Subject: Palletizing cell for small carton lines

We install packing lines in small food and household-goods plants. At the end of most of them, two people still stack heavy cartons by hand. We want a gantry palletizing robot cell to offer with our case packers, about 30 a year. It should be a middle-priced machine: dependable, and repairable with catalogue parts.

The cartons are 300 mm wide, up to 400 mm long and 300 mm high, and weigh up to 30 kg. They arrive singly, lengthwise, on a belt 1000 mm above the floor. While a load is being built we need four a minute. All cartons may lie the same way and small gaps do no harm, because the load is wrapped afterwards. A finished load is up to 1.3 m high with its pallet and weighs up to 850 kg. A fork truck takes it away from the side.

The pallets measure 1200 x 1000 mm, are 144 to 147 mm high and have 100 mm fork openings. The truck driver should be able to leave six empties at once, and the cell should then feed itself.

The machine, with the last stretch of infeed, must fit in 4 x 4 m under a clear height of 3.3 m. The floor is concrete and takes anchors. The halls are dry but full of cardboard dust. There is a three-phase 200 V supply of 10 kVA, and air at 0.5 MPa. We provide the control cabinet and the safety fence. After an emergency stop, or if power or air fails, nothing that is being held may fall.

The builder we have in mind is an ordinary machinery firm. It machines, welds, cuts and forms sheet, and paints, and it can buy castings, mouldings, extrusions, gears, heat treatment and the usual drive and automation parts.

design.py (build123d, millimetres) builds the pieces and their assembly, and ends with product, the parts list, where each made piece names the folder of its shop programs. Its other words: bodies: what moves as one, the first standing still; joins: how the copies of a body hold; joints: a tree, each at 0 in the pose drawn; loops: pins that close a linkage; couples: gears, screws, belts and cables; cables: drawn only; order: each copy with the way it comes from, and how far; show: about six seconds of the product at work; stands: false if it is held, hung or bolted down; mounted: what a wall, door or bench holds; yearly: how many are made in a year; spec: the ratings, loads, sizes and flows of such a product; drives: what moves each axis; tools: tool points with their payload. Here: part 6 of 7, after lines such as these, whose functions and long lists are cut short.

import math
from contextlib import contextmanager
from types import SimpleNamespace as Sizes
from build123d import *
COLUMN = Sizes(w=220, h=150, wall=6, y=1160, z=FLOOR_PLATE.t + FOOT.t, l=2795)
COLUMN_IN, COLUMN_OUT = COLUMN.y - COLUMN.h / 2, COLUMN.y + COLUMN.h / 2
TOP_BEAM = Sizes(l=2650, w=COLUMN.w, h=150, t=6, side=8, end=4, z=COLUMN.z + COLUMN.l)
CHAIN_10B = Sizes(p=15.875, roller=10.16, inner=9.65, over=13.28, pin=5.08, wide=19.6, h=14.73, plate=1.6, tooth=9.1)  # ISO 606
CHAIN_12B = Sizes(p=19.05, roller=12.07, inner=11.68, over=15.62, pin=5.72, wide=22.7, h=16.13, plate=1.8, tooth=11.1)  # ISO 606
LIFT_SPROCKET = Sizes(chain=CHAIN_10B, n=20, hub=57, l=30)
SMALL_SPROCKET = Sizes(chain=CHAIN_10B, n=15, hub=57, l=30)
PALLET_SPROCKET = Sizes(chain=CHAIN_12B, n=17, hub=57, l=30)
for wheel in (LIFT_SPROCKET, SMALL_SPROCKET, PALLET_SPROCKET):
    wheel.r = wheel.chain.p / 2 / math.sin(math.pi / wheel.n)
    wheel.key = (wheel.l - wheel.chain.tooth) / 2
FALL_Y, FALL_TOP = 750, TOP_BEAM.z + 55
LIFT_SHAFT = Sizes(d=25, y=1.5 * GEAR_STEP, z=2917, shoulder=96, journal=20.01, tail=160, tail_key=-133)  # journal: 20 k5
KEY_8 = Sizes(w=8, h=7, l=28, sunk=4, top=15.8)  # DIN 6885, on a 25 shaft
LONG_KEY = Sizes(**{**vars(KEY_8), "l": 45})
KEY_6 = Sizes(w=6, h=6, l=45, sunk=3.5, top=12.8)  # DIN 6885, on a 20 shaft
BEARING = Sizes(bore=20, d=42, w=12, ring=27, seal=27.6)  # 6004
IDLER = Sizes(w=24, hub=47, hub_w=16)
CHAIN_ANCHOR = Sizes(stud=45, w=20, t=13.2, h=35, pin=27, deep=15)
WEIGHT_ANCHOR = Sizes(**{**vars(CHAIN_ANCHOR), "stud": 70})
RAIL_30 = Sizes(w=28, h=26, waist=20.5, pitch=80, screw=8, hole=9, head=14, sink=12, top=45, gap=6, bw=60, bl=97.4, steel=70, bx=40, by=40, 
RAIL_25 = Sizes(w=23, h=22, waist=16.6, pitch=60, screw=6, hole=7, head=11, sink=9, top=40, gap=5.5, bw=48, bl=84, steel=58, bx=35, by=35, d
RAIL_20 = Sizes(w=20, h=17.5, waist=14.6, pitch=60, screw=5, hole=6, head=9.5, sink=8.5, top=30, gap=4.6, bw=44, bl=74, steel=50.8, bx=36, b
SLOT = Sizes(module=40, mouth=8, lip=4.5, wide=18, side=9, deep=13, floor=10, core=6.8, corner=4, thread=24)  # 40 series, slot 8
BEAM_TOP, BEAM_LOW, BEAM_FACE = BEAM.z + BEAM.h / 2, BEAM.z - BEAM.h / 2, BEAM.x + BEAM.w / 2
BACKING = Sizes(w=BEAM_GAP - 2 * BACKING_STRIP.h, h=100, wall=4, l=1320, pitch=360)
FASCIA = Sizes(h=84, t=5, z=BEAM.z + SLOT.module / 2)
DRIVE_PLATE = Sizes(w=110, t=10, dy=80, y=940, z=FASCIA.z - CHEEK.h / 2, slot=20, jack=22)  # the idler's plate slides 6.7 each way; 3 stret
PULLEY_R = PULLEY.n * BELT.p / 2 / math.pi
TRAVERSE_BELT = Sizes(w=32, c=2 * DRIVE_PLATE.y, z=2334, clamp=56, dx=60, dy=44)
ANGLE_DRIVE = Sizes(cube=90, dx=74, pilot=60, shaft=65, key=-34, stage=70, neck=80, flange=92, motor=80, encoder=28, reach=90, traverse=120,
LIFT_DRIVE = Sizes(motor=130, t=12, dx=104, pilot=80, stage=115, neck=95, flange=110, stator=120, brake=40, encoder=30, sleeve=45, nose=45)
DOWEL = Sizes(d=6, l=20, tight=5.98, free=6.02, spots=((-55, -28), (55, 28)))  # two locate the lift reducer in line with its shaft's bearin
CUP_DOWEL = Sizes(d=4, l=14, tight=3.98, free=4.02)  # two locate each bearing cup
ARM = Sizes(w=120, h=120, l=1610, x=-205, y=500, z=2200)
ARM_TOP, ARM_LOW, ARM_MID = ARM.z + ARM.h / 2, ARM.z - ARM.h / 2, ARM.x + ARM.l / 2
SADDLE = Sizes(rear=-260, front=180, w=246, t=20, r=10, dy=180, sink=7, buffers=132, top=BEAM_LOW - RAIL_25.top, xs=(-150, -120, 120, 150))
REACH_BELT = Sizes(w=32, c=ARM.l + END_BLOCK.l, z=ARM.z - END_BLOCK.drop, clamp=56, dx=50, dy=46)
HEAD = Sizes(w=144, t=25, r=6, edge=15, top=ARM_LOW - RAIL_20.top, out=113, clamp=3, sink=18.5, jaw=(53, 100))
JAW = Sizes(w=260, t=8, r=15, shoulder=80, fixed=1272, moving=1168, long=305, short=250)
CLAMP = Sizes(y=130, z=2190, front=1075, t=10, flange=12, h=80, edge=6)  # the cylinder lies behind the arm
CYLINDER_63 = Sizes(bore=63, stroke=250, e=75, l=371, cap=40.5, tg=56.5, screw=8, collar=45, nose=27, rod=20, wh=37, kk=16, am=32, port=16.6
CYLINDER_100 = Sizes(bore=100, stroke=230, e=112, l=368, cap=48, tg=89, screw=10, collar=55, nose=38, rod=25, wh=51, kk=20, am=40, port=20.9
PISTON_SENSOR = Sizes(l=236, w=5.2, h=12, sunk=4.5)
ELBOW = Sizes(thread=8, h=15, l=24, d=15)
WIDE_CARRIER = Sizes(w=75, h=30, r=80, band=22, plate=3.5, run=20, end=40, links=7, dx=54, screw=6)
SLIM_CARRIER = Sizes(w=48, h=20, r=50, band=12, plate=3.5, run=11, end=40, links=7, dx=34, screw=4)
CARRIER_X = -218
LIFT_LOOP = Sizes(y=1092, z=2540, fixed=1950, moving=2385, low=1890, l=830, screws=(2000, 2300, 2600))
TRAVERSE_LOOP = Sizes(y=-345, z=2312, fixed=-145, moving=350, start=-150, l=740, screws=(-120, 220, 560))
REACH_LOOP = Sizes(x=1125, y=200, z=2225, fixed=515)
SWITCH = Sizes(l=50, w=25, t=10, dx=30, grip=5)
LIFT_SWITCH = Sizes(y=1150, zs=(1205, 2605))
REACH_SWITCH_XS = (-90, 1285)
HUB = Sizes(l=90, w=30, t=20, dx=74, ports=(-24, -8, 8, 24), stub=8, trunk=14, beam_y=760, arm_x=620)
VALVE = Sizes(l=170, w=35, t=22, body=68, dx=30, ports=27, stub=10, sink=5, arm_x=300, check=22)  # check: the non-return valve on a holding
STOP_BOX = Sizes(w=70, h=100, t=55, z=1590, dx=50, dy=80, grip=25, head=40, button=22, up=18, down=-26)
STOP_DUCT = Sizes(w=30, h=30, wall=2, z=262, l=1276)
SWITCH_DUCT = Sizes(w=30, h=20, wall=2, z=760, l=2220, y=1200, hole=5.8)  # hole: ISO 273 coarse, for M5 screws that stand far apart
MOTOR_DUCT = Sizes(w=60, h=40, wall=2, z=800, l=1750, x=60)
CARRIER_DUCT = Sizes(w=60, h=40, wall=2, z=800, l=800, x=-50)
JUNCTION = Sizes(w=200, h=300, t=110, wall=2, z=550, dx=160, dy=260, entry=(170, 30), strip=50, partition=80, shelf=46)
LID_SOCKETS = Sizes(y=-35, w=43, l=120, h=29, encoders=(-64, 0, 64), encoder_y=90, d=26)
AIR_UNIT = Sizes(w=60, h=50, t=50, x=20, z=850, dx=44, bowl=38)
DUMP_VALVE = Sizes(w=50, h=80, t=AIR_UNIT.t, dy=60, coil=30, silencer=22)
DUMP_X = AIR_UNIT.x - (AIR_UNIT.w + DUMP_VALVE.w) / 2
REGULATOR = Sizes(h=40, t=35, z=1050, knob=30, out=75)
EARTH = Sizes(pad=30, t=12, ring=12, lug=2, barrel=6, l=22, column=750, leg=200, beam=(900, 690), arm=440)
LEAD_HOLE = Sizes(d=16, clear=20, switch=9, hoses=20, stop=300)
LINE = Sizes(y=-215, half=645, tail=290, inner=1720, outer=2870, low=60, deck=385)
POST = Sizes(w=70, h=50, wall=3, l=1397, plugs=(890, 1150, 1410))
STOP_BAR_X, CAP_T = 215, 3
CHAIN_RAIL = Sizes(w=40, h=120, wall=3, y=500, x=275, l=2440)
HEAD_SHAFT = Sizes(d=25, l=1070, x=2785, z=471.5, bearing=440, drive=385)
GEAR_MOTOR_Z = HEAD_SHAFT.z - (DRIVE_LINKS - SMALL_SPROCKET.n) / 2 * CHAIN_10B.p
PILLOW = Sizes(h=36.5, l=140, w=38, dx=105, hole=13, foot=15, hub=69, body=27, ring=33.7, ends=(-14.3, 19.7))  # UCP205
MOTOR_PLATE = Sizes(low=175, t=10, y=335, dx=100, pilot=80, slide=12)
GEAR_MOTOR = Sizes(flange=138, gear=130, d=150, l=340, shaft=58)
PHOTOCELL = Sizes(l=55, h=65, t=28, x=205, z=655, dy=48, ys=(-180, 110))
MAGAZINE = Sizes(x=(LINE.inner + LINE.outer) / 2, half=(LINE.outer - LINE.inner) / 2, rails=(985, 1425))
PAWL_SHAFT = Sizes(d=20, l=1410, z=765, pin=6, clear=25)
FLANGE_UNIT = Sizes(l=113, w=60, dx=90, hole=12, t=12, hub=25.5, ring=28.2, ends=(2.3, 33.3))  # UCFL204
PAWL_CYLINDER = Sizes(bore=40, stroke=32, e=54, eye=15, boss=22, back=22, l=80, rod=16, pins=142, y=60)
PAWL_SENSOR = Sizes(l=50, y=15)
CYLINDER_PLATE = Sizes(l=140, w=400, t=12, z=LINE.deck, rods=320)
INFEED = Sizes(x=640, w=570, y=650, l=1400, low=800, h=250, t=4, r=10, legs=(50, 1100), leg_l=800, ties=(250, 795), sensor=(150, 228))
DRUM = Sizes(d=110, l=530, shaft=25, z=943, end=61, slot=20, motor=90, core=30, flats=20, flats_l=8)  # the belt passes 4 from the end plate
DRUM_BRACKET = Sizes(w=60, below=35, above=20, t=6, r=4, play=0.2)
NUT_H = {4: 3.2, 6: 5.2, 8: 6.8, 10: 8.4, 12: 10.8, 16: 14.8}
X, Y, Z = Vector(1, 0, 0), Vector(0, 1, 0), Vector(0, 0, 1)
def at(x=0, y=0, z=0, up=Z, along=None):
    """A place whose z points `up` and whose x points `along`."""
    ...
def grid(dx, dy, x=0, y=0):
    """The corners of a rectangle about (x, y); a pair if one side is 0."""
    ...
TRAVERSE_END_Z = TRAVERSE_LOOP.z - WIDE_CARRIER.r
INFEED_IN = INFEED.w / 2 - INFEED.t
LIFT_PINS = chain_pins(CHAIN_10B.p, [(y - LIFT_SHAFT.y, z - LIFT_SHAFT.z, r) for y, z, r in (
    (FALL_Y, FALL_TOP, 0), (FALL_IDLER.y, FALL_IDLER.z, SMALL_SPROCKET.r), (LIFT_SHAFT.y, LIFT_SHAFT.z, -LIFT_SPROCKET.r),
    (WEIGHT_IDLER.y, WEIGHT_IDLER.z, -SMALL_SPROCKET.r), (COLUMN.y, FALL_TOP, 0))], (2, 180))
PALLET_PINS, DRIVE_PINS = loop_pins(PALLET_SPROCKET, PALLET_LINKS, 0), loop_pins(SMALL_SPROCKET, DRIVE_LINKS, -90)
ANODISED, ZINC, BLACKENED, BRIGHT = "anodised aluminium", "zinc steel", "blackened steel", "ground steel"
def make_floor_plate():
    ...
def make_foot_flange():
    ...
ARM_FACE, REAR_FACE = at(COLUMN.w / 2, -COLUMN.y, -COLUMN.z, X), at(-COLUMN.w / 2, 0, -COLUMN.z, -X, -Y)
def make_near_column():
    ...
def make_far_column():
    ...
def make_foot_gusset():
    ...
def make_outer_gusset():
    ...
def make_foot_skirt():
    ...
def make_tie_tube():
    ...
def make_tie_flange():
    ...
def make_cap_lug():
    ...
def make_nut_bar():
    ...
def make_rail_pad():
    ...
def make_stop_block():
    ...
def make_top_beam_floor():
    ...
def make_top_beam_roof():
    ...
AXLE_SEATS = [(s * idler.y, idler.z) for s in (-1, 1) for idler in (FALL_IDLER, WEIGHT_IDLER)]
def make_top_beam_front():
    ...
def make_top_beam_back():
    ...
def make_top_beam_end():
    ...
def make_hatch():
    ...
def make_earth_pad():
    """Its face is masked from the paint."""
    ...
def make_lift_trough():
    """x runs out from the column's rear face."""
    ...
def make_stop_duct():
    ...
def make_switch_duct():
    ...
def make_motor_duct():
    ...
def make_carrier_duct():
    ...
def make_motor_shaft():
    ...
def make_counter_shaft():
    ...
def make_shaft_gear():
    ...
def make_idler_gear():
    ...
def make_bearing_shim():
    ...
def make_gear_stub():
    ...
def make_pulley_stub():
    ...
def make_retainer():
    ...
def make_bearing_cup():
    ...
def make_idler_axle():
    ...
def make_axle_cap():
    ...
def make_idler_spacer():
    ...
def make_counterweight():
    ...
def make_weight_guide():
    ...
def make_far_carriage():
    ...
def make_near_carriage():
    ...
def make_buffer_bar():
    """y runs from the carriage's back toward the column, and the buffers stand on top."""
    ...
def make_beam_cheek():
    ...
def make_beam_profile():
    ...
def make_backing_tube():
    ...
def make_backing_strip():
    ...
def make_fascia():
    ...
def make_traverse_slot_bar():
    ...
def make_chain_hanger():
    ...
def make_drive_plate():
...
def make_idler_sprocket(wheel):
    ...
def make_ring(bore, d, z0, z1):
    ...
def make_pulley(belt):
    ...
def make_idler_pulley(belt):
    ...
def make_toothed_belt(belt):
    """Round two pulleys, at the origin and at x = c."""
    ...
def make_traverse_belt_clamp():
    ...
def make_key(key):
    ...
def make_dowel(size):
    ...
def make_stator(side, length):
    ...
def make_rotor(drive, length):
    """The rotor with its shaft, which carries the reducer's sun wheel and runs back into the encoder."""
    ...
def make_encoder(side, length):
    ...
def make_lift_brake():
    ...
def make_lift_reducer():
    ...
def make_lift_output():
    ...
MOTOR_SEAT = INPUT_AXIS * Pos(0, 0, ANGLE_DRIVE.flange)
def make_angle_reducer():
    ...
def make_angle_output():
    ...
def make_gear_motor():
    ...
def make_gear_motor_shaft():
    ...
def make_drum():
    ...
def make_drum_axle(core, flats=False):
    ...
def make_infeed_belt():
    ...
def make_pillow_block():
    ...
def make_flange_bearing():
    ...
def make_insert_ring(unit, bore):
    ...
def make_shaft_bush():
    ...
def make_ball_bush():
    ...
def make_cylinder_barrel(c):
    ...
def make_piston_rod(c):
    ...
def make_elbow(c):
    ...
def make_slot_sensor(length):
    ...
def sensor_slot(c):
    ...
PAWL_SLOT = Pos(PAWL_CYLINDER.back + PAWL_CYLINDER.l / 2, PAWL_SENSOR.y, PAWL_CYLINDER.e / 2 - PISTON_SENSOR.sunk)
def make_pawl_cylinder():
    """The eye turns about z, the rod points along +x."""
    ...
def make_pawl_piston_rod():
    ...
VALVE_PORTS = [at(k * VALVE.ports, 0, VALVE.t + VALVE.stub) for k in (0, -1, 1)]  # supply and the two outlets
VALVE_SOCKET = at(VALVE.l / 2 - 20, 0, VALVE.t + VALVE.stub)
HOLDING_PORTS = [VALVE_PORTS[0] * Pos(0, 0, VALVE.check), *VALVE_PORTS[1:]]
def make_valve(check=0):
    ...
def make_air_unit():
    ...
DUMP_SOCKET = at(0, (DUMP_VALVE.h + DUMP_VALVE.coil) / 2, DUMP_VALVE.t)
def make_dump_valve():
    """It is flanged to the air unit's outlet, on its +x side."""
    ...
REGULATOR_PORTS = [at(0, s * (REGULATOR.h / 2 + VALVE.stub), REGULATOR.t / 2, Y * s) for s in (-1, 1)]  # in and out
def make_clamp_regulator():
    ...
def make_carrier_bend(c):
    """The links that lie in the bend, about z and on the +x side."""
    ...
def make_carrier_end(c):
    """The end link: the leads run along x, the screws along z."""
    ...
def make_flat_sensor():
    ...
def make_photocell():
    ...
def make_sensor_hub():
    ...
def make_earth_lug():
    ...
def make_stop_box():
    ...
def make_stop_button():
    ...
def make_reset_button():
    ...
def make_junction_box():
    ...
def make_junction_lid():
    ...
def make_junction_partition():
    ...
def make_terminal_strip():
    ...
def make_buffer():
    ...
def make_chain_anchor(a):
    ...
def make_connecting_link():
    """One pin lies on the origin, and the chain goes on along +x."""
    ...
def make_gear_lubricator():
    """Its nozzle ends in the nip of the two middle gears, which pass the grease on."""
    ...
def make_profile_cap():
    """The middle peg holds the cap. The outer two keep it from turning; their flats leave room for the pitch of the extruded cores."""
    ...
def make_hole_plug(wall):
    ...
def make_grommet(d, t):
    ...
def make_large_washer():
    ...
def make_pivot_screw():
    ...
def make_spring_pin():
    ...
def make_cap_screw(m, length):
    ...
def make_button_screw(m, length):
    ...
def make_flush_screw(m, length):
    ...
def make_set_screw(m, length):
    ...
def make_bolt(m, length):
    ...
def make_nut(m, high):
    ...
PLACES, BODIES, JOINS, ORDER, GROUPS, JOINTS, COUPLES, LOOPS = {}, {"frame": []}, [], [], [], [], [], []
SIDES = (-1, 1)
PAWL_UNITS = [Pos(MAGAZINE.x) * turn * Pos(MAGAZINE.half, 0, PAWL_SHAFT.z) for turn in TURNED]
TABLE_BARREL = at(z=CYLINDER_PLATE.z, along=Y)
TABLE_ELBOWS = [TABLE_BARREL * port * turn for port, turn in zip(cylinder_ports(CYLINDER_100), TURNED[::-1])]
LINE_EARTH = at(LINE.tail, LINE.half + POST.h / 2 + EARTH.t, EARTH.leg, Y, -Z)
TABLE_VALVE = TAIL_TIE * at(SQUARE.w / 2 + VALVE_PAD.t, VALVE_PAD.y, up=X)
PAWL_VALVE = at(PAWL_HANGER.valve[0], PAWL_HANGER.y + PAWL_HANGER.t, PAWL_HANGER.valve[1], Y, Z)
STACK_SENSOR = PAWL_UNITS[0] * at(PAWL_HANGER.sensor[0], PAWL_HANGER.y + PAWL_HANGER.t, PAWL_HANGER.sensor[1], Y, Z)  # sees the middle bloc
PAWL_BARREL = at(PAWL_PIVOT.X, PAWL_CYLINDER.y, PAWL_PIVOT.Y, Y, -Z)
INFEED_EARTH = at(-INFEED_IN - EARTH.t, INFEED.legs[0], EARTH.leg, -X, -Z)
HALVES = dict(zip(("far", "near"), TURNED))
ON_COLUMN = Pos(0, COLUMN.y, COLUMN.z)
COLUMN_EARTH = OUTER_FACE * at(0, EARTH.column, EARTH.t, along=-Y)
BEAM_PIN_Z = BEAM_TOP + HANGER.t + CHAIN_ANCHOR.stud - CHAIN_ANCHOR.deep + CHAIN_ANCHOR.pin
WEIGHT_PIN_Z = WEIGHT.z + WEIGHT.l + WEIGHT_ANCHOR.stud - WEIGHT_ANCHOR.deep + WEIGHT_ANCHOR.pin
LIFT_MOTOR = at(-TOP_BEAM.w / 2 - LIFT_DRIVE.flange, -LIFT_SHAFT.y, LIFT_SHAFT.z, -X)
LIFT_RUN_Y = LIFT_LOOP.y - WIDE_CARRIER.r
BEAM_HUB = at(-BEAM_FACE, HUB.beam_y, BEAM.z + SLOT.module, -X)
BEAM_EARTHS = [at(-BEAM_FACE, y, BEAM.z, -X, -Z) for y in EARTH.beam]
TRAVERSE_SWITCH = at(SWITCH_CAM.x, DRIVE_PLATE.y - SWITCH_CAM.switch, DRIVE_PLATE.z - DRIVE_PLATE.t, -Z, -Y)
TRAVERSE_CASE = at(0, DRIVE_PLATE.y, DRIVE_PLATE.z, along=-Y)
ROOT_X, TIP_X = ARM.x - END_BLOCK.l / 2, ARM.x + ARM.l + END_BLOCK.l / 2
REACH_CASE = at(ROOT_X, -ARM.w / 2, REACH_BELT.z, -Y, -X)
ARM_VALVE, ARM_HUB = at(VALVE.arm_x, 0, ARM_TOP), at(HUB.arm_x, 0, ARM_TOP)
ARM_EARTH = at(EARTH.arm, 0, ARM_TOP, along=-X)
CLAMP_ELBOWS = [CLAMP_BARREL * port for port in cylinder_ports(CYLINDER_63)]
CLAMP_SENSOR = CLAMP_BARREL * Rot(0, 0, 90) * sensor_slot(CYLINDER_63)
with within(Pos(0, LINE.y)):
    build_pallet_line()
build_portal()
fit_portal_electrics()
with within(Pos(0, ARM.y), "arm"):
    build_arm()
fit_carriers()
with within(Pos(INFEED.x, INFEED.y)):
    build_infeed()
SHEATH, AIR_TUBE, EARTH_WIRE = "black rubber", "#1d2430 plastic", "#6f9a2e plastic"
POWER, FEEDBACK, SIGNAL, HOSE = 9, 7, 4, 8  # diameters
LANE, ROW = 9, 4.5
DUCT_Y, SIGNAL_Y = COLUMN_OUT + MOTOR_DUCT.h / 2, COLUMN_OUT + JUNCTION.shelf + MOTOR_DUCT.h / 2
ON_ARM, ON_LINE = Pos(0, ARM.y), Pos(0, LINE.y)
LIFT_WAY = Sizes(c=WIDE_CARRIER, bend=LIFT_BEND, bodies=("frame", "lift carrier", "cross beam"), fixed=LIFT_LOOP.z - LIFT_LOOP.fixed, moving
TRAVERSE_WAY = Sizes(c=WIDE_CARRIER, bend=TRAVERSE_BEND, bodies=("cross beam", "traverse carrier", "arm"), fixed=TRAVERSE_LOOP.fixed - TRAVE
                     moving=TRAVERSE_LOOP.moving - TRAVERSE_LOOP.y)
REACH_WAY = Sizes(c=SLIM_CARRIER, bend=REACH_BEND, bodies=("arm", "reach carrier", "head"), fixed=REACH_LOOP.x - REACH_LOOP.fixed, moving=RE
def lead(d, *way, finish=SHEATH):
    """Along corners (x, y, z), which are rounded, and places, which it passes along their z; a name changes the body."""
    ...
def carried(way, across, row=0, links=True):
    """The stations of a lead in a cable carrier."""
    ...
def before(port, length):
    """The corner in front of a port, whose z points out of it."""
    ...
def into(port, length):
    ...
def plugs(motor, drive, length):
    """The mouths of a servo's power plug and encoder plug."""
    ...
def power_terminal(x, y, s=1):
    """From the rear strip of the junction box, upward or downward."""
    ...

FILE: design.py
def signal_terminal(x, y, s=1):
    """From the front strip, round the partition."""
    return [(x, SIGNAL_Y, JUNCTION.z + s * JUNCTION.strip / 2), (x, SIGNAL_Y, JUNCTION.z + s * JUNCTION.strip), (x, y, JUNCTION.z + s * (JUNCTION.h / 2 - 30))]


def encoder_socket(k):
    """An encoder's cable runs uncut to its socket in the lid."""
    socket, z = LID_SOCKETS.encoders[k], JUNCTION.z + LID_SOCKETS.encoder_y
    return lambda x, y: [(socket, COLUMN_OUT + JUNCTION.t, z), (socket, SIGNAL_Y + 15, z), (x, y, z + 10)]


def up_the_column(start, across, row):
    x, y = CARRIER_DUCT.x - 1.5 * across, DUCT_Y + 1.5 * row
    return [*start(x, y), (x, y, CARRIER_DUCT.z + CARRIER_DUCT.l + 50), (x - 100, y, LIFT_LOOP.low - 150)]


def onto_the_beam(across, row):
    x, low = CARRIER_X - across, SADDLE.top + 11 + row
    return [(x, LIFT_LOOP.y + WIDE_CARRIER.r + row, LIFT_LOOP.low - 40), *carried(LIFT_WAY, across, row), (x, LIFT_RUN_Y - row, low), (x, LIFT_RUN_Y - 95 + row, low)]


def onto_the_arm(across, row, y):
    """Along the trough and through the traverse carrier, as far as y beside the arm."""
    x = CARRIER_X - across
    return [(x, TRAVERSE_LOOP.start + TRAVERSE_LOOP.l + 20, TRAVERSE_LOOP.z + WIDE_CARRIER.r + row), *carried(TRAVERSE_WAY, across, row), (x, y, TRAVERSE_END_Z - row)]


def along_the_arm(across, row, y, x):
    """On from there, under the saddle, as far as x."""
    z = ARM_TOP + HUB.t / 2 - row
    return [*onto_the_arm(across, row, y), (CARRIER_X + 80, y, TRAVERSE_END_Z - row), (CARRIER_X + 180, y, z), (x, y, z)]


def from_the_box(k, start=signal_terminal):
    x, z = 77 - 11 * k, 380 - 11 * k
    return [*start(x, DUCT_Y, -1), (x, DUCT_Y, z), (320 - 10 * k, DUCT_Y, z)]


def from_the_dump_valve(k, down=True):
    x, z = grid(14, 14, -COLUMN.w / 2 - DUMP_VALVE.t / 2, AIR_UNIT.z)[k]
    y = DUCT_Y + 15 + 9 * k
    return [(x, COLUMN.y - DUMP_X + DUMP_VALVE.w / 2, z), (x, y, z), *([(x, y, 270), (280 + 9 * k, y, 270)] if down else [])]


def over_the_floor(k, d, *corners):
    """Lane k between the columns, then along the corners (x, y); the lane ends at the first one's y."""
    x = 183 - 11 * k
    return [(x + 130, 1000, 130), (x, 860, d / 2 + 1), (x, corners[0][1], d / 2 + 1), *[(*p, d / 2 + 1) for p in corners]]


def along_the_frame(k, d, x):
    """Up from the floor, and on the cross members behind the far chain as far as x."""
    rise, y, z = LINE.tail + 110 + 12 * k, LINE.y + CHAIN_RAIL.y + 112 - 10 * k, LINE.deck + d / 2 + 1
    return [*over_the_floor(k, d, (rise, 615 - 11 * k), (rise, y)), (rise, y, z), (x, y, z)]

def wire_the_robot():
    rear = -TOP_BEAM.w / 2 - 25
    for d, s, start, plug in zip((12, FEEDBACK), SIDES, (power_terminal, encoder_socket(2)), plugs(LIFT_MOTOR, LIFT_DRIVE, LIFT_DRIVE.stator)):
        x, z = MOTOR_DUCT.x + s * 8, TOP_BEAM.z + 25 - s * 7
        lead(d, *start(x, DUCT_Y), (x, DUCT_Y, MOTOR_DUCT.z + MOTOR_DUCT.l + 60), (rear, DUCT_Y, z - 120), (rear, COLUMN.y, z), (rear, LIFT_SHAFT.y, z), *into(plug, 130))
    for d, row, start, plug, run in zip((POWER, FEEDBACK), (-ROW, ROW), (power_terminal, encoder_socket(1)), plugs(TRAVERSE_CASE * MOTOR_SEAT, ANGLE_DRIVE, ANGLE_DRIVE.traverse), (70, 125)):
        drop, over = before(plug, run), BEAM_TOP + 40
        lead(d, *up_the_column(start, -LANE, row), *onto_the_beam(-LANE, row), (CARRIER_X + LANE, drop.Y + 40, over), (drop.X, drop.Y, over), *into(plug, run))
    beside = ARM.y - ARM.w / 2 - 6
    for d, row, start, plug in zip((POWER, FEEDBACK), (-ROW, ROW), (power_terminal, encoder_socket(0)), plugs(ON_ARM * REACH_CASE * MOTOR_SEAT, ANGLE_DRIVE, ANGLE_DRIVE.reach)):
        lead(d, *up_the_column(start, LANE, row), *onto_the_beam(LANE, row), *onto_the_arm(LANE, row, beside), (ROOT_X - 40, beside, TRAVERSE_END_Z - row), *into(plug, 30))

    # The trunk cable of the sensors and the clamp valve, from hub to hub.
    ends = lambda hub: [hub * at(s * (HUB.l / 2 + HUB.stub), 0, HUB.t / 2, X * s) for s in SIDES]
    sockets = lambda hub: [hub * at(x, HUB.w / 2 + HUB.stub, HUB.t / 2, Y) for x in HUB.ports]
    hub = ON_ARM * ARM_HUB
    lead(FEEDBACK, *up_the_column(signal_terminal, 0, -ROW), *onto_the_beam(0, -ROW), *into(ends(BEAM_HUB)[1], 60))
    lead(FEEDBACK, "cross beam", *into(ends(BEAM_HUB)[0], 25)[::-1], *along_the_arm(0, -ROW, beside, HUB.arm_x - 150), *into(ends(hub)[0], 35))
    far, near = [half * TRAVERSE_SWITCH * at(SWITCH.l / 2, 0, SWITCH.t / 2, X) for half in HALVES.values()]
    (x, y, _), outside, over = before(far, 40), -BEAM_FACE - HUB.t - 10, BEAM_TOP + 15
    lead(SIGNAL, "cross beam", *into(far, 40)[::-1], (x, y, over), (outside, y, over), (outside, y, before(sockets(BEAM_HUB)[3], 40).Z), *into(sockets(BEAM_HUB)[3], 40))
    gap, inside = BACKING.l / 2 + 25, 14 - BACKING.w / 2
    lead(SIGNAL, "cross beam", *into(near, 40)[::-1], (inside, -y, FASCIA.z), (inside, gap, FASCIA.z), (inside, gap, over), (outside, gap, over),
         (outside, gap, before(sockets(BEAM_HUB)[0], 25).Z), *into(sockets(BEAM_HUB)[0], 25))
    y, z, top = ARM.y + ARM.w / 2 + 7, ARM.z - SLOT.module, ARM_TOP + HUB.t / 2
    root, tip = REACH_SWITCH_XS[0] + SWITCH.l / 2, REACH_SWITCH_XS[1] - SWITCH.l / 2
    turn = before(sockets(hub)[2], 25)
    lead(SIGNAL, "arm", (tip, y, z), (tip - 30, y, z), (tip - 30, y, top), (tip - 70, turn.Y, top), turn + X * 30 + Z * 12, *into(sockets(hub)[2], 25))
    x = SADDLE.front + 15
    lead(SIGNAL, "arm", (root, y, z), (x, y, z), (x, y, top + 5), (x, y - 40, top + 5), (REACH_LOOP.fixed + 25, y - 40, top + 5), *into(sockets(hub)[1], 30))
    lead(SIGNAL, "arm", *into(ON_ARM * ARM_VALVE * VALVE_SOCKET, 20)[::-1], before(sockets(hub)[0], 20) - X * 60, *into(sockets(hub)[0], 20))

    # Air for the clamp.
    supply, *outlets = [ON_ARM * ARM_VALVE * port for port in HOLDING_PORTS]
    arch = before(outlets[0], 35).Z
    inlet, regulated = [ON_COLUMN * REAR_FACE * Pos(0, REGULATOR.z) * port for port in REGULATOR_PORTS]
    way = from_the_dump_valve(1, down=False)
    lead(HOSE, *way, (*way[-1][:2], before(inlet, 60).Z), *into(inlet, 60), finish=AIR_TUBE)
    lead(HOSE, *into(regulated, 400)[::-1], *onto_the_beam(0, ROW), *along_the_arm(-LANE, ROW, beside, VALVE.arm_x), (VALVE.arm_x, beside, before(supply, 35).Z), *into(supply, 35), finish=AIR_TUBE)
    upper, lower, turn = REACH_LOOP.z + SLIM_CARRIER.r, REACH_LOOP.z - SLIM_CARRIER.r, CLAMP.front - 55
    for across, outlet, elbow in zip((-ROW, ROW), outlets, CLAMP_ELBOWS[::-1]):
        x, run, mouth = outlet.position.X, ARM.y + REACH_LOOP.y - across, ON_ARM * elbow * at(ELBOW.l, 0, ELBOW.h, X)
        (_, y, z), bend = mouth.position, turn + across
        past = [(bend, y - 22, z), before(mouth, 110) - Y * 22, before(mouth, 45)] if across < 0 else [(bend, y, z)]
        lead(HOSE, "arm", *into(outlet, 35)[::-1], (x, ARM.y + ARM.w / 2 + 10, arch), (x, run, upper), *carried(REACH_WAY, across), (bend, run, lower), (bend, run, z), *past, mouth.position, finish=AIR_TUBE)
    sensor = ON_ARM * CLAMP_SENSOR * at(PISTON_SENSOR.l / 2 - 10, -PISTON_SENSOR.w / 2, PISTON_SENSOR.h - 3, -Y)
    x, run, out, bend = EARTH.arm - 10, ARM.y + REACH_LOOP.y, before(sensor, 28), turn + 18
    lead(SIGNAL, "arm", *into(sockets(hub)[3], 45)[::-1], (x, before(sockets(hub)[3], 45).Y, top), (x, run, upper - ROW), *carried(REACH_WAY, 0, -ROW),
         (bend, run, lower + ROW), (bend, run, out.Z + 4), (bend, out.Y, out.Z + 4), *into(sensor, 28))

    # The stop button's cable leaves behind the near column and crosses on the floor.
    y, slack = COLUMN_OUT + STOP_DUCT.h - 7, ((rear, -860), (-170, -600), (-60, -460))
    lead(6, (0, -y, STOP_BOX.z - STOP_BOX.h / 2), (0, -y, LEAD_HOLE.stop), (0, -COLUMN.y, LEAD_HOLE.stop), (rear - 5, -COLUMN.y, LEAD_HOLE.stop), (rear - 5, -COLUMN_IN, LEAD_HOLE.stop),
         *over_the_floor(13, 6, *slack[::-1])[::-1], *from_the_box(12)[::-1])
    for s, z in zip(SIDES, LIFT_SWITCH.zs):
        x, y, low = COLUMN.w / 2 + SWITCH_DUCT.h / 2, SWITCH_DUCT.y + 5 + 3 * s, SWITCH_DUCT.z - 25 + 3 * s
        lead(SIGNAL, (x - 4, LIFT_SWITCH.y, z - SWITCH.l / 2), (x - 4, LIFT_SWITCH.y, z - SWITCH.l), (x + 2, y, z - SWITCH.l), (x + 2, y, low), (x + 2, DUCT_Y + 4 * s, low),
             (x - 40, DUCT_Y + 4 * s, low), *signal_terminal(x - 40, DUCT_Y + 4 * s)[::-1])
    coil, x, z = ON_COLUMN * REAR_FACE * Pos(DUMP_X, AIR_UNIT.z) * DUMP_SOCKET, 8 - JUNCTION.entry[0] / 2, JUNCTION.z + JUNCTION.h / 2 + 40
    lead(5, *signal_terminal(x, DUCT_Y), (x, DUCT_Y, z), (before(coil, 30).X, DUCT_Y, z), *into(coil, 30))


def wire_the_line():
    x, y = INFEED.x - INFEED_IN + SWITCH.t / 2, INFEED.y + INFEED.sensor[0] + SWITCH.l / 2
    top = INFEED.low + INFEED.h + 25
    lead(SIGNAL, *from_the_box(0), (x - 35, y + 25, 290), (x - 35, y + 25, top), (x, y + 25, top), *into(at(x, y, INFEED.low + INFEED.sensor[1], Y), 25))
    gland = at(x + DRUM_BRACKET.t, INFEED.y + DRUM.end + DRUM.shaft / 2, DRUM.z, Y)
    lead(POWER, *from_the_box(1, power_terminal), before(gland, 40) - Z * 640, *into(gland, 40))
    box = ON_LINE * at(HEAD_SHAFT.x + 40, MOTOR_PLATE.y - GEAR_MOTOR.gear - 60, GEAR_MOTOR_Z - GEAR_MOTOR.d / 2 - 15, X)
    way = along_the_frame(0, 11, HEAD_SHAFT.x + 55)
    lead(11, *from_the_box(2, power_terminal), *way, Vector(way[-1]) - Z * 130, before(box, 50) + Y * 260, *into(box, 50))
    sensor = ON_LINE * Pos(MAGAZINE.x) * TABLE_BARREL * sensor_slot(CYLINDER_100) * at(PISTON_SENSOR.l / 2 - 4, 0, PISTON_SENSOR.h)
    way = along_the_frame(8, SIGNAL, MAGAZINE.x - 40)
    lead(SIGNAL, *from_the_box(8), *way, (*way[-1][:2], sensor.position.Z), before(sensor, 70) - X * 40, *into(sensor, 25))
    for k, y in enumerate(PHOTOCELL.ys):
        back = ON_LINE * at(STOP_BAR_X - PHOTOCELL.l / 2, y - PHOTOCELL.t / 2, PHOTOCELL.z, -X)
        lead(5, *from_the_box(10 + k), *over_the_floor(11 + k, 5, tuple(before(back, 25))[:2]), *into(back, 25))

    # The lift table's valve sits on the tie between the chain rails.
    supply, *outlets = [ON_LINE * TABLE_VALVE * port for port in HOLDING_PORTS]
    coil = ON_LINE * TABLE_VALVE * VALVE_SOCKET
    lead(5, *from_the_box(9), *over_the_floor(9, 5, tuple(before(coil, 30))[:2]), *into(coil, 30))
    lead(HOSE, *from_the_dump_valve(0), *over_the_floor(10, HOSE, tuple(before(supply, 35))[:2]), *into(supply, 35), finish=AIR_TUBE)
    for outlet, elbow, run in zip(outlets, TABLE_ELBOWS, (35, 170)):
        mouth, drop = ON_LINE * Pos(MAGAZINE.x) * elbow * at(ELBOW.l, 0, ELBOW.h, X), Vector(MAGAZINE.x - CYLINDER_PLATE.l, outlet.position.Y, outlet.position.Z)
        lead(HOSE, outlet.position, drop, (drop.X, drop.Y, before(mouth, run).Z), *into(mouth, run), finish=AIR_TUBE)

    # The pawls' leads rise at the far side of the magazine; on the left they keep outside the post, clear of the leaving pallet.
    for k, (unit, side) in enumerate(zip(PAWL_UNITS, ("right", "left"))):
        frame, c = ON_LINE * unit, PAWL_CYLINDER
        coil, supply, *outlets = [frame * PAWL_VALVE * port for port in (VALVE_SOCKET, *VALVE_PORTS)]
        sensor = frame * PAWL_BARREL * PAWL_SLOT * at(z=PISTON_SENSOR.h)
        leads = [(5, from_the_box(3 + k), 2 - k, into(coil, 110), SHEATH), (HOSE, from_the_dump_valve(2 + k), 4 - k, into(supply, 110), AIR_TUBE),
                 (SIGNAL, from_the_box(5 + k), 6 - k, [f"{side} pawl cylinder", *into(sensor, 90)], SHEATH)]
        if side == "right":
            leads.append((SIGNAL, from_the_box(7), 7, into(ON_LINE * STACK_SENSOR * at(z=SWITCH.t), 180), SHEATH))
        for n, (d, start, lane, end, finish) in enumerate(leads):
            turn = (frame * Pos(100 + 10 * n if k else -48, 230, 188 - 8 * n)).position
            way = along_the_frame(lane, d, turn.X)
            if side == "left":
                way.append((turn.X, LINE.y + LINE.half + POST.h, LINE.deck + 40))
            lead(d, *start, *way, (*way[-1][:2], turn.Z), turn, *end, finish=finish)
        for outlet, along in zip(outlets, (c.back + c.l - 10, c.back + 10)):
            lead(6, *into(outlet, 80)[::-1], f"{side} pawl cylinder", *into(frame * PAWL_BARREL * at(along, 0, c.e / 2 + VALVE.stub), 33), finish=AIR_TUBE)


def earth_the_frames():
    barrel = lambda face: face * at(EARTH.l, 0, EARTH.barrel / 2, X)
    wire = lambda *way: lead(SIGNAL, *way, finish=EARTH_WIRE)
    column, line, infeed, arm = map(barrel, (ON_COLUMN * COLUMN_EARTH, ON_LINE * LINE_EARTH, Pos(INFEED.x, INFEED.y) * INFEED_EARTH, ON_ARM * ARM_EARTH))
    wire(*power_terminal(column.position.X, column.position.Y), column.position)
    wire(*from_the_box(13, power_terminal), *over_the_floor(-1, SIGNAL, (line.position.X, line.position.Y + 170)), *into(line, 100))
    start, corner, _ = from_the_box(14, power_terminal)
    wire(start, corner, (infeed.position.X, *corner[1:]), *into(infeed, 80))
    wire(*up_the_column(power_terminal, ROW, 0), *onto_the_beam(ROW, 0), *into(barrel(BEAM_EARTHS[0]), 50))
    wire("cross beam", *into(barrel(BEAM_EARTHS[1]), 21)[::-1], *along_the_arm(ROW, 0, ARM.y - ARM.w / 2 - 14, before(arm, 20).X), *into(arm, 20))


def string_chains_and_cords():
    for side, s in (("far", 1), ("near", -1)):
        pins = [Vector(0, s * (p.X + LIFT_SHAFT.y), p.Y + LIFT_SHAFT.z) for p in LIFT_PINS]
        on_pin = lambda k: at(*pins[k], (pins[k + 1] - pins[k - 1]).normalized(), X)
        crown = min(range(len(pins)), key=lambda k: abs(pins[k].Y))
        lead(16, "cross beam", at(0, s * FALL_Y, BEAM_PIN_Z + CHAIN_10B.p), "frame", at(*pins[0]), *map(on_pin, range(2, crown - 1, 3)), "counter shaft" if s > 0 else "motor shaft", on_pin(crown),
             "frame", *map(on_pin, range(crown + 3, len(pins) - 1, 3)), at(0, s * COLUMN.y, TOP_BEAM.z, -Z), f"{side} weight", at(0, s * COLUMN.y, WEIGHT_PIN_Z + CHAIN_10B.p, -Z), finish=BLACKENED)
    lead(1, "arm", at(PULLEY_R, ARM.y, TRAVERSE_BELT.z, Y), "cross beam", at(PULLEY_R, DRIVE_PLATE.y - PULLEY_R, TRAVERSE_BELT.z, Y), "traverse pulley", at(PULLEY_R, DRIVE_PLATE.y, TRAVERSE_BELT.z, Y))
    z = REACH_BELT.z - PULLEY_R
    lead(1, "head", at(JAW.fixed + HEAD.clamp, ARM.y, z, -X), "arm", at(ROOT_X + PULLEY_R, ARM.y, z, -X), "reach pulley", at(ROOT_X, ARM.y, z, -X))
    # The side bands of the cable carriers
    for way in (LIFT_WAY, TRAVERSE_WAY, REACH_WAY):
        for s in SIDES:
            lead(way.c.run, *carried(way, s * ((way.c.w - way.c.run) / 2 - way.c.plate - 0.5), links=False), finish="black plastic")


wire_the_robot()
wire_the_line()
earth_the_frames()
string_chains_and_cords()


def placed(name, piece):
    return [place * piece for place in PLACES[name]]


if __name__ == "__main__":
    assembly = Compound(children=[
        *placed("Floor plate", make_floor_plate()),  # Floor plate
        *placed("Foot flange", make_foot_flange()),  # Foot flange
        *placed("Near column", make_near_column()),  # Near column
        *placed("Far column", make_far_column()),  # Far column
        *placed("Foot gusset", make_foot_gusset()),  # Foot gusset
        *placed("Outer gusset", make_outer_gusset()),  # Outer gusset
        *placed("Foot skirt", make_foot_skirt()),  # Foot skirt
        *placed("Tie tube", make_tie_tube()),  # Tie tube
        *placed("Tie flange", make_tie_flange()),  # Tie flange
        *placed("Cap lug", make_cap_lug()),  # Cap lug
        *placed("Nut bar", make_nut_bar()),  # Nut bar
        *placed("Rail pad", make_rail_pad()),  # Rail pad
        *placed("Stop block", make_stop_block()),  # Stop block
        *placed("Top beam floor", make_top_beam_floor()),  # Top beam floor
        *placed("Top beam roof", make_top_beam_roof()),  # Top beam roof
        *placed("Top beam front", make_top_beam_front()),  # Top beam front
        *placed("Top beam back", make_top_beam_back()),  # Top beam back
        *placed("Top beam end", make_top_beam_end()),  # Top beam end
        *placed("Hatch", make_hatch()),  # Hatch
        *placed("Earth pad", make_earth_pad()),  # Earth pad
        *placed("Lift trough", make_lift_trough()),  # Lift trough
        *placed("Stop duct", make_stop_duct()),  # Stop duct
        *placed("Switch duct", make_switch_duct()),  # Switch duct
        *placed("Motor duct", make_motor_duct()),  # Motor duct
        *placed("Carrier duct", make_carrier_duct()),  # Carrier duct
        *placed("Motor shaft", make_motor_shaft()),  # Motor shaft
        *placed("Counter shaft", make_counter_shaft()),  # Counter shaft
        *placed("Shaft gear", make_shaft_gear()),  # Shaft gear
        *placed("Idler gear", make_idler_gear()),  # Idler gear
        *placed("Bearing shim", make_bearing_shim()),  # Bearing shim
        *placed("Gear stub", make_gear_stub()),  # Gear stub
        *placed("Pulley stub", make_pulley_stub()),  # Pulley stub
        *placed("Retainer", make_retainer()),  # Retainer
        *placed("Bearing cup", make_bearing_cup()),  # Bearing cup
        *placed("Idler axle", make_idler_axle()),  # Idler axle
        *placed("Axle cap", make_axle_cap()),  # Axle cap
        *placed("Idler spacer", make_idler_spacer()),  # Idler spacer
        *placed("Counterweight", make_counterweight()),  # Counterweight
        *placed("Weight guide", make_weight_guide()),  # Weight guide
        *placed("Far carriage", make_far_carriage()),  # Far carriage
        *placed("Near carriage", make_near_carriage()),  # Near carriage
        *placed("Buffer bar", make_buffer_bar()),  # Buffer bar
        *placed("Beam cheek", make_beam_cheek()),  # Beam cheek
        *placed("Beam profile", make_beam_profile()),  # Beam profile
        *placed("Backing tube", make_backing_tube()),  # Backing tube
        *placed("Backing strip", make_backing_strip()),  # Backing strip
        *placed("Fascia", make_fascia()),  # Fascia
        *placed("Traverse slot bar", make_traverse_slot_bar()),  # Traverse slot bar
        *placed("Chain hanger", make_chain_hanger()),  # Chain hanger
        *placed("Drive plate", make_drive_plate()),  # Drive plate
        *placed("Tension plate", make_tension_plate()),  # Tension plate
        *placed("Switch flag", make_switch_flag()),  # Switch flag
        *placed("Carrier bracket", make_carrier_bracket()),  # Carrier bracket
        *placed("Traverse trough", make_traverse_trough()),  # Traverse trough
        *placed("Saddle", make_saddle()),  # Saddle
        *placed("Carrier hanger", make_carrier_hanger()),  # Carrier hanger
        *placed("Switch cam", make_switch_cam()),  # Switch cam
        *placed("Carrier plate", make_carrier_plate()),  # Carrier plate
        *placed("Riser", make_riser()),  # Riser
        *placed("Traverse clamp block", make_traverse_clamp_block()),  # Traverse clamp block
        *placed("Reach clamp block", make_reach_clamp_block()),  # Reach clamp block
        *placed("Reach belt clamp", make_reach_belt_clamp()),  # Reach belt clamp
        *placed("Arm profile", make_arm_profile()),  # Arm profile
        *placed("Reach slot bar", make_reach_slot_bar()),  # Reach slot bar
        *placed("Root block", make_root_block()),  # Root block
        *placed("Tip block", make_tip_block()),  # Tip block
        *placed("Tip cover", make_tip_cover()),  # Tip cover
        *placed("Reach stop", make_reach_stop()),  # Reach stop
        *placed("Tip axle", make_tip_axle()),  # Tip axle
        *placed("Tip spacer", make_tip_spacer()),  # Tip spacer
        *placed("Head plate", make_head_plate()),  # Head plate
        *placed("Jaw slide", make_jaw_slide()),  # Jaw slide
        *placed("Fixed jaw", make_fixed_jaw()),  # Fixed jaw
        *placed("Moving jaw", make_moving_jaw()),  # Moving jaw
        *placed("Jaw pad", make_jaw_pad()),  # Jaw pad
        *placed("Cylinder web", make_cylinder_web()),  # Cylinder web
        *placed("Buffer lug", make_buffer_lug()),  # Buffer lug
        *placed("Cylinder flange", make_cylinder_flange()),  # Cylinder flange
        *placed("Cylinder rib", make_cylinder_rib()),  # Cylinder rib
        *placed("Rod web", make_rod_web()),  # Rod web
        *placed("Rod flange", make_rod_flange()),  # Rod flange
        *placed("Post sleeve", make_post_sleeve()),  # Post sleeve
        *placed("Post", make_post()),  # Post
        *placed("Corner post", make_corner_post()),  # Corner post
        *placed("Tail leg", make_tail_leg()),  # Tail leg
        *placed("Leg flange", make_leg_flange()),  # Leg flange
        *placed("Cross member", make_cross_member()),  # Cross member
        *placed("Short member", make_short_member()),  # Short member
        *placed("Rail tie", make_rail_tie()),  # Rail tie
        *placed("Rail stub", make_rail_stub()),  # Rail stub
        *placed("Bearer", make_bearer()),  # Bearer
        *placed("Bearer pad", make_bearer_pad()),  # Bearer pad
        *placed("Side beam", make_side_beam()),  # Side beam
        *placed("Side beam strip", make_side_beam_strip()),  # Side beam strip
        *placed("Side rail", make_side_rail()),  # Side rail
        *placed("Rail spigot", make_rail_spigot()),  # Rail spigot
        *placed("Side fence", make_side_fence()),  # Side fence
        *placed("Stop bar", make_stop_bar()),  # Stop bar
        *placed("Cross rail", make_cross_rail()),  # Cross rail
        *placed("Back rail", make_back_rail()),  # Back rail
        *placed("Post cap", make_post_cap()),  # Post cap
        *placed("Rail cap", make_rail_cap()),  # Rail cap
        *placed("Square cap", make_square_cap()),  # Square cap
        *placed("Leg plate", make_leg_plate()),  # Leg plate
        *placed("Foot pad", make_foot_pad()),  # Foot pad
        *placed("Chain rail", make_chain_rail()),  # Chain rail
        *placed("Rail sleeve", make_rail_sleeve()),  # Rail sleeve
        *placed("Rail strip", make_rail_strip()),  # Rail strip
        *placed("Wear strip", make_wear_strip()),  # Wear strip
        *placed("Return strip", make_return_strip()),  # Return strip
        *placed("Take-up plate", make_take_up_plate()),  # Take-up plate
        *placed("Head guard", make_head_guard()),  # Head guard
        *placed("Jack block", make_jack_block()),  # Jack block
        *placed("Tail axle", make_tail_axle()),  # Tail axle
        *placed("Tail spacer", make_tail_spacer()),  # Tail spacer
        *placed("Head shaft", make_head_shaft()),  # Head shaft
        *placed("Bearing stool", make_bearing_stool()),  # Bearing stool
        *placed("Motor plate", make_motor_plate()),  # Motor plate
        *placed("Guard pillar", make_guard_pillar()),  # Guard pillar
        *placed("Chain guard", make_chain_guard()),  # Chain guard
        *placed("Guard lid", make_guard_lid()),  # Guard lid
        *placed("Cover bar", make_cover_bar()),  # Cover bar
        *placed("Motor cover", make_motor_cover()),  # Motor cover
        *placed("Cell bracket", make_cell_bracket()),  # Cell bracket
        *placed("Valve pad", make_valve_pad()),  # Valve pad
        *placed("Flared guide", make_flared_guide()),  # Flared guide
        *placed("Guide pad", make_guide_pad()),  # Guide pad
        *placed("Setting rod", make_setting_rod()),  # Setting rod
        *placed("Rod block", make_rod_block()),  # Rod block
        *placed("Low guide", make_low_guide()),  # Low guide
        *placed("Sensor tab", make_sensor_tab()),  # Sensor tab
        *placed("Pawl shaft", make_pawl_shaft()),  # Pawl shaft
        *placed("Pawl", make_pawl()),  # Pawl
        *placed("Pawl lever", make_pawl_lever()),  # Pawl lever
        *placed("Pawl hanger", make_pawl_hanger()),  # Pawl hanger
        *placed("Pivot post", make_pivot_post()),  # Pivot post
        *placed("Cylinder plate", make_cylinder_plate()),  # Cylinder plate
        *placed("Table side", make_table_side()),  # Table side
        *placed("Table rung", make_table_rung()),  # Table rung
        *placed("Table deck", make_table_deck()),  # Table deck
        *placed("Table spine", make_table_spine()),  # Table spine
        *placed("Rod boss", make_rod_boss()),  # Rod boss
        *placed("Table rod", make_table_rod()),  # Table rod
        *placed("Infeed side", make_infeed_side()),  # Infeed side
        *placed("Drum bracket", make_drum_bracket()),  # Drum bracket
        *placed("Infeed end", make_infeed_end()),  # Infeed end
        *placed("Infeed leg", make_infeed_leg()),  # Infeed leg
        *placed("Infeed tie", make_infeed_tie()),  # Infeed tie
        *placed("Infeed bed", make_infeed_bed()),  # Infeed bed
        *placed("Guide post", make_guide_post()),  # Guide post
        *placed("Carton guide", make_carton_guide()),  # Carton guide
        *placed("Lift rail", make_rail(RAIL_30)),  # Lift rail
        *placed("Lift block", make_rail_block(RAIL_30)),  # Lift block
        *placed("Traverse rail", make_rail(RAIL_25)),  # Traverse rail
        *placed("Traverse block", make_rail_block(RAIL_25)),  # Traverse block
        *placed("Reach rail", make_rail(RAIL_20)),  # Reach rail
        *placed("Reach block", make_rail_block(RAIL_20)),  # Reach block
        *placed("Lift chain", make_chain(CHAIN_10B, LIFT_PINS)),  # Lift chain
        *placed("Pallet chain", make_chain(CHAIN_12B, PALLET_PINS)),  # Pallet chain
        *placed("Drive chain", make_chain(CHAIN_10B, DRIVE_PINS)),  # Drive chain
        *placed("Lift sprocket", make_sprocket(LIFT_SPROCKET)),  # Lift sprocket
        *placed("Drive sprocket", make_sprocket(SMALL_SPROCKET)),  # Drive sprocket
        *placed("Head sprocket", make_sprocket(PALLET_SPROCKET)),  # Head sprocket
        *placed("Lift idler", make_idler_sprocket(SMALL_SPROCKET)),  # Lift idler
        *placed("Lift idler race", make_ring(BEARING.bore, BEARING.ring, -IDLER.w / 2, IDLER.w / 2)),  # Lift idler race
        *placed("Tail idler", make_idler_sprocket(PALLET_SPROCKET)),  # Tail idler
        *placed("Tail idler race", make_ring(BEARING.bore, BEARING.ring, -IDLER.w / 2, IDLER.w / 2)),  # Tail idler race
        *placed("Traverse idler", make_idler_pulley(TRAVERSE_BELT)),  # Traverse idler
        *placed("Traverse idler race", make_ring(BEARING.bore, BEARING.ring, -IDLER.w / 2, IDLER.w / 2)),  # Traverse idler race
        *placed("Reach idler", make_idler_pulley(REACH_BELT)),  # Reach idler
        *placed("Reach idler race", make_ring(BEARING.bore, BEARING.ring, -IDLER.w / 2, IDLER.w / 2)),  # Reach idler race
        *placed("Traverse belt clamp", make_traverse_belt_clamp()),  # Traverse belt clamp
        *placed("Traverse pulley", make_pulley(TRAVERSE_BELT)),  # Traverse pulley
        *placed("Traverse belt", make_toothed_belt(TRAVERSE_BELT)),  # Traverse belt
        *placed("Reach pulley", make_pulley(REACH_BELT)),  # Reach pulley
        *placed("Reach belt", make_toothed_belt(REACH_BELT)),  # Reach belt
        *placed("Shaft key", make_key(KEY_8)),  # Shaft key
        *placed("Reducer key", make_key(LONG_KEY)),  # Reducer key
        *placed("Pulley key", make_key(KEY_6)),  # Pulley key

        *placed("Dowel", make_dowel(DOWEL)),  # Dowel
        *placed("Cup dowel", make_dowel(CUP_DOWEL)),  # Cup dowel
        *placed("Bearing inner ring", make_ring(BEARING.bore, BEARING.ring, 0, BEARING.w)),  # Bearing inner ring
        *placed("Bearing outer ring", make_ring(BEARING.seal, BEARING.d, 0, BEARING.w)),  # Bearing outer ring
        *placed("Lift reducer", make_lift_reducer()),  # Lift reducer
        *placed("Lift output", make_lift_output()),  # Lift output
        *placed("Lift stator", make_stator(LIFT_DRIVE.motor, LIFT_DRIVE.stator)),  # Lift stator
        *placed("Lift rotor", make_rotor(LIFT_DRIVE, LIFT_DRIVE.stator)),  # Lift rotor
        *placed("Lift encoder", make_encoder(LIFT_DRIVE.motor, LIFT_DRIVE.encoder)),  # Lift encoder
        *placed("Traverse reducer", make_angle_reducer()),  # Traverse reducer
        *placed("Traverse output", make_angle_output()),  # Traverse output
        *placed("Traverse stator", make_stator(ANGLE_DRIVE.motor, ANGLE_DRIVE.traverse)),  # Traverse stator
        *placed("Traverse rotor", make_rotor(ANGLE_DRIVE, ANGLE_DRIVE.traverse)),  # Traverse rotor
        *placed("Traverse encoder", make_encoder(ANGLE_DRIVE.motor, ANGLE_DRIVE.encoder)),  # Traverse encoder
        *placed("Reach reducer", make_angle_reducer()),  # Reach reducer
        *placed("Reach output", make_angle_output()),  # Reach output
        *placed("Reach stator", make_stator(ANGLE_DRIVE.motor, ANGLE_DRIVE.reach)),  # Reach stator
        *placed("Reach rotor", make_rotor(ANGLE_DRIVE, ANGLE_DRIVE.reach)),  # Reach rotor
        *placed("Reach encoder", make_encoder(ANGLE_DRIVE.motor, ANGLE_DRIVE.encoder)),  # Reach encoder
        *placed("Lift brake", make_lift_brake()),  # Lift brake
        *placed("Gear motor", make_gear_motor()),  # Gear motor
        *placed("Gear motor shaft", make_gear_motor_shaft()),  # Gear motor shaft
        *placed("Drum motor shell", make_drum()),  # Drum motor shell
        *placed("Drum motor axle", make_drum_axle(DRUM.motor, flats=True)),  # Drum motor axle
        *placed("Return drum shell", make_drum()),  # Return drum shell
        *placed("Return drum axle", make_drum_axle(DRUM.core)),  # Return drum axle
        *placed("Infeed belt", make_infeed_belt()),  # Infeed belt
        *placed("Pillow block", make_pillow_block()),  # Pillow block
        *placed("Flange bearing", make_flange_bearing()),  # Flange bearing
        *placed("Pillow block ring", make_insert_ring(PILLOW, HEAD_SHAFT.d)),  # Pillow block ring
        *placed("Flange bearing ring", make_insert_ring(FLANGE_UNIT, PAWL_SHAFT.d)),  # Flange bearing ring
        *placed("Shaft bush", make_shaft_bush()),  # Shaft bush
        *placed("Ball bush", make_ball_bush()),  # Ball bush
        *placed("Clamp cylinder", make_cylinder_barrel(CYLINDER_63)),  # Clamp cylinder
        *placed("Clamp piston rod", make_piston_rod(CYLINDER_63)),  # Clamp piston rod
        *placed("Clamp elbow", make_elbow(CYLINDER_63)),  # Clamp elbow
        *placed("Table cylinder", make_cylinder_barrel(CYLINDER_100)),  # Table cylinder
        *placed("Table piston rod", make_piston_rod(CYLINDER_100)),  # Table piston rod
        *placed("Table elbow", make_elbow(CYLINDER_100)),  # Table elbow
        *placed("Piston sensor", make_slot_sensor(PISTON_SENSOR.l)),  # Piston sensor
        *placed("Pawl sensor", make_slot_sensor(PAWL_SENSOR.l)),  # Pawl sensor
        *placed("Pawl cylinder", make_pawl_cylinder()),  # Pawl cylinder
        *placed("Pawl piston rod", make_pawl_piston_rod()),  # Pawl piston rod
        *placed("Clamp valve", make_valve(VALVE.check)),  # Clamp valve
        *placed("Table valve", make_valve(VALVE.check)),  # Table valve
        *placed("Pawl valve", make_valve()),  # Pawl valve
        *placed("Air unit", make_air_unit()),  # Air unit
        *placed("Dump valve", make_dump_valve()),  # Dump valve
        *placed("Clamp regulator", make_clamp_regulator()),  # Clamp regulator
        *placed("Lift carrier", make_carrier_bend(WIDE_CARRIER)),  # Lift carrier
        *placed("Lift carrier end", make_carrier_end(WIDE_CARRIER)),  # Lift carrier end
        *placed("Traverse carrier", make_carrier_bend(WIDE_CARRIER)),  # Traverse carrier
        *placed("Traverse carrier end", make_carrier_end(WIDE_CARRIER)),  # Traverse carrier end
        *placed("Reach carrier", make_carrier_bend(SLIM_CARRIER)),  # Reach carrier
        *placed("Reach carrier end", make_carrier_end(SLIM_CARRIER)),  # Reach carrier end
        *placed("Limit switch", make_flat_sensor()),  # Limit switch
        *placed("Carton sensor", make_flat_sensor()),  # Carton sensor
        *placed("Stack sensor", make_flat_sensor()),  # Stack sensor
        *placed("Photocell", make_photocell()),  # Photocell
        *placed("Sensor hub", make_sensor_hub()),  # Sensor hub
        *placed("Earth lug", make_earth_lug()),  # Earth lug
        *placed("Stop box", make_stop_box()),  # Stop box
        *placed("Stop button", make_stop_button()),  # Stop button
        *placed("Reset button", make_reset_button()),  # Reset button
        *placed("Junction box", make_junction_box()),  # Junction box
        *placed("Junction lid", make_junction_lid()),  # Junction lid
        *placed("Junction partition", make_junction_partition()),  # Junction partition
        *placed("Terminal strip", make_terminal_strip()),  # Terminal strip
        *placed("Signal terminal strip", make_terminal_strip()),  # Signal terminal strip
        *placed("Buffer", make_buffer()),  # Buffer
        *placed("Chain anchor", make_chain_anchor(CHAIN_ANCHOR)),  # Chain anchor
        *placed("Weight anchor", make_chain_anchor(WEIGHT_ANCHOR)),  # Weight anchor
        *placed("Chain connecting link", make_connecting_link()),  # Chain connecting link
        *placed("Gear lubricator", make_gear_lubricator()),  # Gear lubricator
        *placed("Profile cap", make_profile_cap()),  # Profile cap
        *placed("Hole plug", make_hole_plug(POST.wall)),  # Hole plug
        *placed("Column plug", make_hole_plug(COLUMN.wall)),  # Column plug
        *placed("Column grommet", make_grommet(LEAD_HOLE.d, COLUMN.wall)),  # Column grommet
        *placed("Duct grommet", make_grommet(LEAD_HOLE.switch, SWITCH_DUCT.wall)),  # Duct grommet
        *placed("Hose grommet", make_grommet(LEAD_HOLE.hoses, CLAMP.flange)),  # Hose grommet
        *placed("Large washer", make_large_washer()),  # Large washer
        *placed("Pivot screw", make_pivot_screw()),  # Pivot screw
        *placed("Spring pin", make_spring_pin()),  # Spring pin
        *placed("Bolt M5x45", make_bolt(5, 45)),  # Bolt M5x45
        *placed("Bolt M8x20", make_bolt(8, 20)),  # Bolt M8x20
        *placed("Bolt M10x25", make_bolt(10, 25)),  # Bolt M10x25
        *placed("Bolt M10x35", make_bolt(10, 35)),  # Bolt M10x35
        *placed("Bolt M10x60", make_bolt(10, 60)),  # Bolt M10x60
        *placed("Bolt M10x70", make_bolt(10, 70)),  # Bolt M10x70
        *placed("Bolt M10x75", make_bolt(10, 75)),  # Bolt M10x75
        *placed("Bolt M12x35", make_bolt(12, 35)),  # Bolt M12x35
        *placed("Bolt M16x40", make_bolt(16, 40)),  # Bolt M16x40
        *placed("Button screw M5x8", make_button_screw(5, 8)),  # Button screw M5x8
        *placed("Button screw M5x12", make_button_screw(5, 12)),  # Button screw M5x12
        *placed("Button screw M5x16", make_button_screw(5, 16)),  # Button screw M5x16
        *placed("Button screw M8x16", make_button_screw(8, 16)),  # Button screw M8x16
        *placed("Button screw M8x20", make_button_screw(8, 20)),  # Button screw M8x20
        *placed("Cap screw M4x10", make_cap_screw(4, 10)),  # Cap screw M4x10
        *placed("Cap screw M4x12", make_cap_screw(4, 12)),  # Cap screw M4x12
        *placed("Cap screw M4x16", make_cap_screw(4, 16)),  # Cap screw M4x16
        *placed("Cap screw M4x20", make_cap_screw(4, 20)),  # Cap screw M4x20
        *placed("Cap screw M4x25", make_cap_screw(4, 25)),  # Cap screw M4x25
        *placed("Cap screw M4x30", make_cap_screw(4, 30)),  # Cap screw M4x30
        *placed("Cap screw M4x35", make_cap_screw(4, 35)),  # Cap screw M4x35
        *placed("Cap screw M5x12", make_cap_screw(5, 12)),  # Cap screw M5x12
        *placed("Cap screw M5x20", make_cap_screw(5, 20)),  # Cap screw M5x20
        *placed("Cap screw M5x35", make_cap_screw(5, 35)),  # Cap screw M5x35
        *placed("Cap screw M5x40", make_cap_screw(5, 40)),  # Cap screw M5x40
        *placed("Cap screw M5x55", make_cap_screw(5, 55)),  # Cap screw M5x55
        *placed("Cap screw M6x10", make_cap_screw(6, 10)),  # Cap screw M6x10
        *placed("Cap screw M6x12", make_cap_screw(6, 12)),  # Cap screw M6x12
        *placed("Cap screw M6x14", make_cap_screw(6, 14)),  # Cap screw M6x14
        *placed("Cap screw M6x16", make_cap_screw(6, 16)),  # Cap screw M6x16
        *placed("Cap screw M6x20", make_cap_screw(6, 20)),  # Cap screw M6x20
        *placed("Cap screw M6x25", make_cap_screw(6, 25)),  # Cap screw M6x25
        *placed("Cap screw M6x30", make_cap_screw(6, 30)),  # Cap screw M6x30
        *placed("Cap screw M6x40", make_cap_screw(6, 40)),  # Cap screw M6x40
        *placed("Cap screw M6x45", make_cap_screw(6, 45)),  # Cap screw M6x45
        *placed("Cap screw M6x55", make_cap_screw(6, 55)),  # Cap screw M6x55
        *placed("Cap screw M6x60", make_cap_screw(6, 60)),  # Cap screw M6x60
        *placed("Cap screw M6x100", make_cap_screw(6, 100)),  # Cap screw M6x100
        *placed("Cap screw M8x20", make_cap_screw(8, 20)),  # Cap screw M8x20
        *placed("Cap screw M8x25", make_cap_screw(8, 25)),  # Cap screw M8x25
        *placed("Cap screw M8x30", make_cap_screw(8, 30)),  # Cap screw M8x30
        *placed("Cap screw M8x35", make_cap_screw(8, 35)),  # Cap screw M8x35
        *placed("Cap screw M8x40", make_cap_screw(8, 40)),  # Cap screw M8x40
        *placed("Cap screw M8x55", make_cap_screw(8, 55)),  # Cap screw M8x55
        *placed("Cap screw M8x60", make_cap_screw(8, 60)),  # Cap screw M8x60
        *placed("Cap screw M8x65", make_cap_screw(8, 65)),  # Cap screw M8x65
        *placed("Cap screw M8x80", make_cap_screw(8, 80)),  # Cap screw M8x80
        *placed("Cap screw M8x130", make_cap_screw(8, 130)),  # Cap screw M8x130
        *placed("Cap screw M10x25", make_cap_screw(10, 25)),  # Cap screw M10x25
        *placed("Cap screw M10x30", make_cap_screw(10, 30)),  # Cap screw M10x30
        *placed("Flush screw M5x12", make_flush_screw(5, 12)),  # Flush screw M5x12
        *placed("Flush screw M5x20", make_flush_screw(5, 20)),  # Flush screw M5x20
        *placed("Nut M4", make_nut(4, NUT_H[4])),  # Nut M4
        *placed("Nut M6", make_nut(6, NUT_H[6])),  # Nut M6
        *placed("Nut M8", make_nut(8, NUT_H[8])),  # Nut M8
        *placed("Nut M10", make_nut(10, NUT_H[10])),  # Nut M10
        *placed("Nut M12", make_nut(12, NUT_H[12])),  # Nut M12
        *placed("Nut M16", make_nut(16, NUT_H[16])),  # Nut M16
        *placed("Rod nut M16x1.5", make_nut(16, 8)),  # Rod nut M16x1.5
        *placed("Rod nut M20x1.5", make_nut(20, 10)),  # Rod nut M20x1.5
        *placed("Set screw M5x5", make_set_screw(5, 5)),  # Set screw M5x5
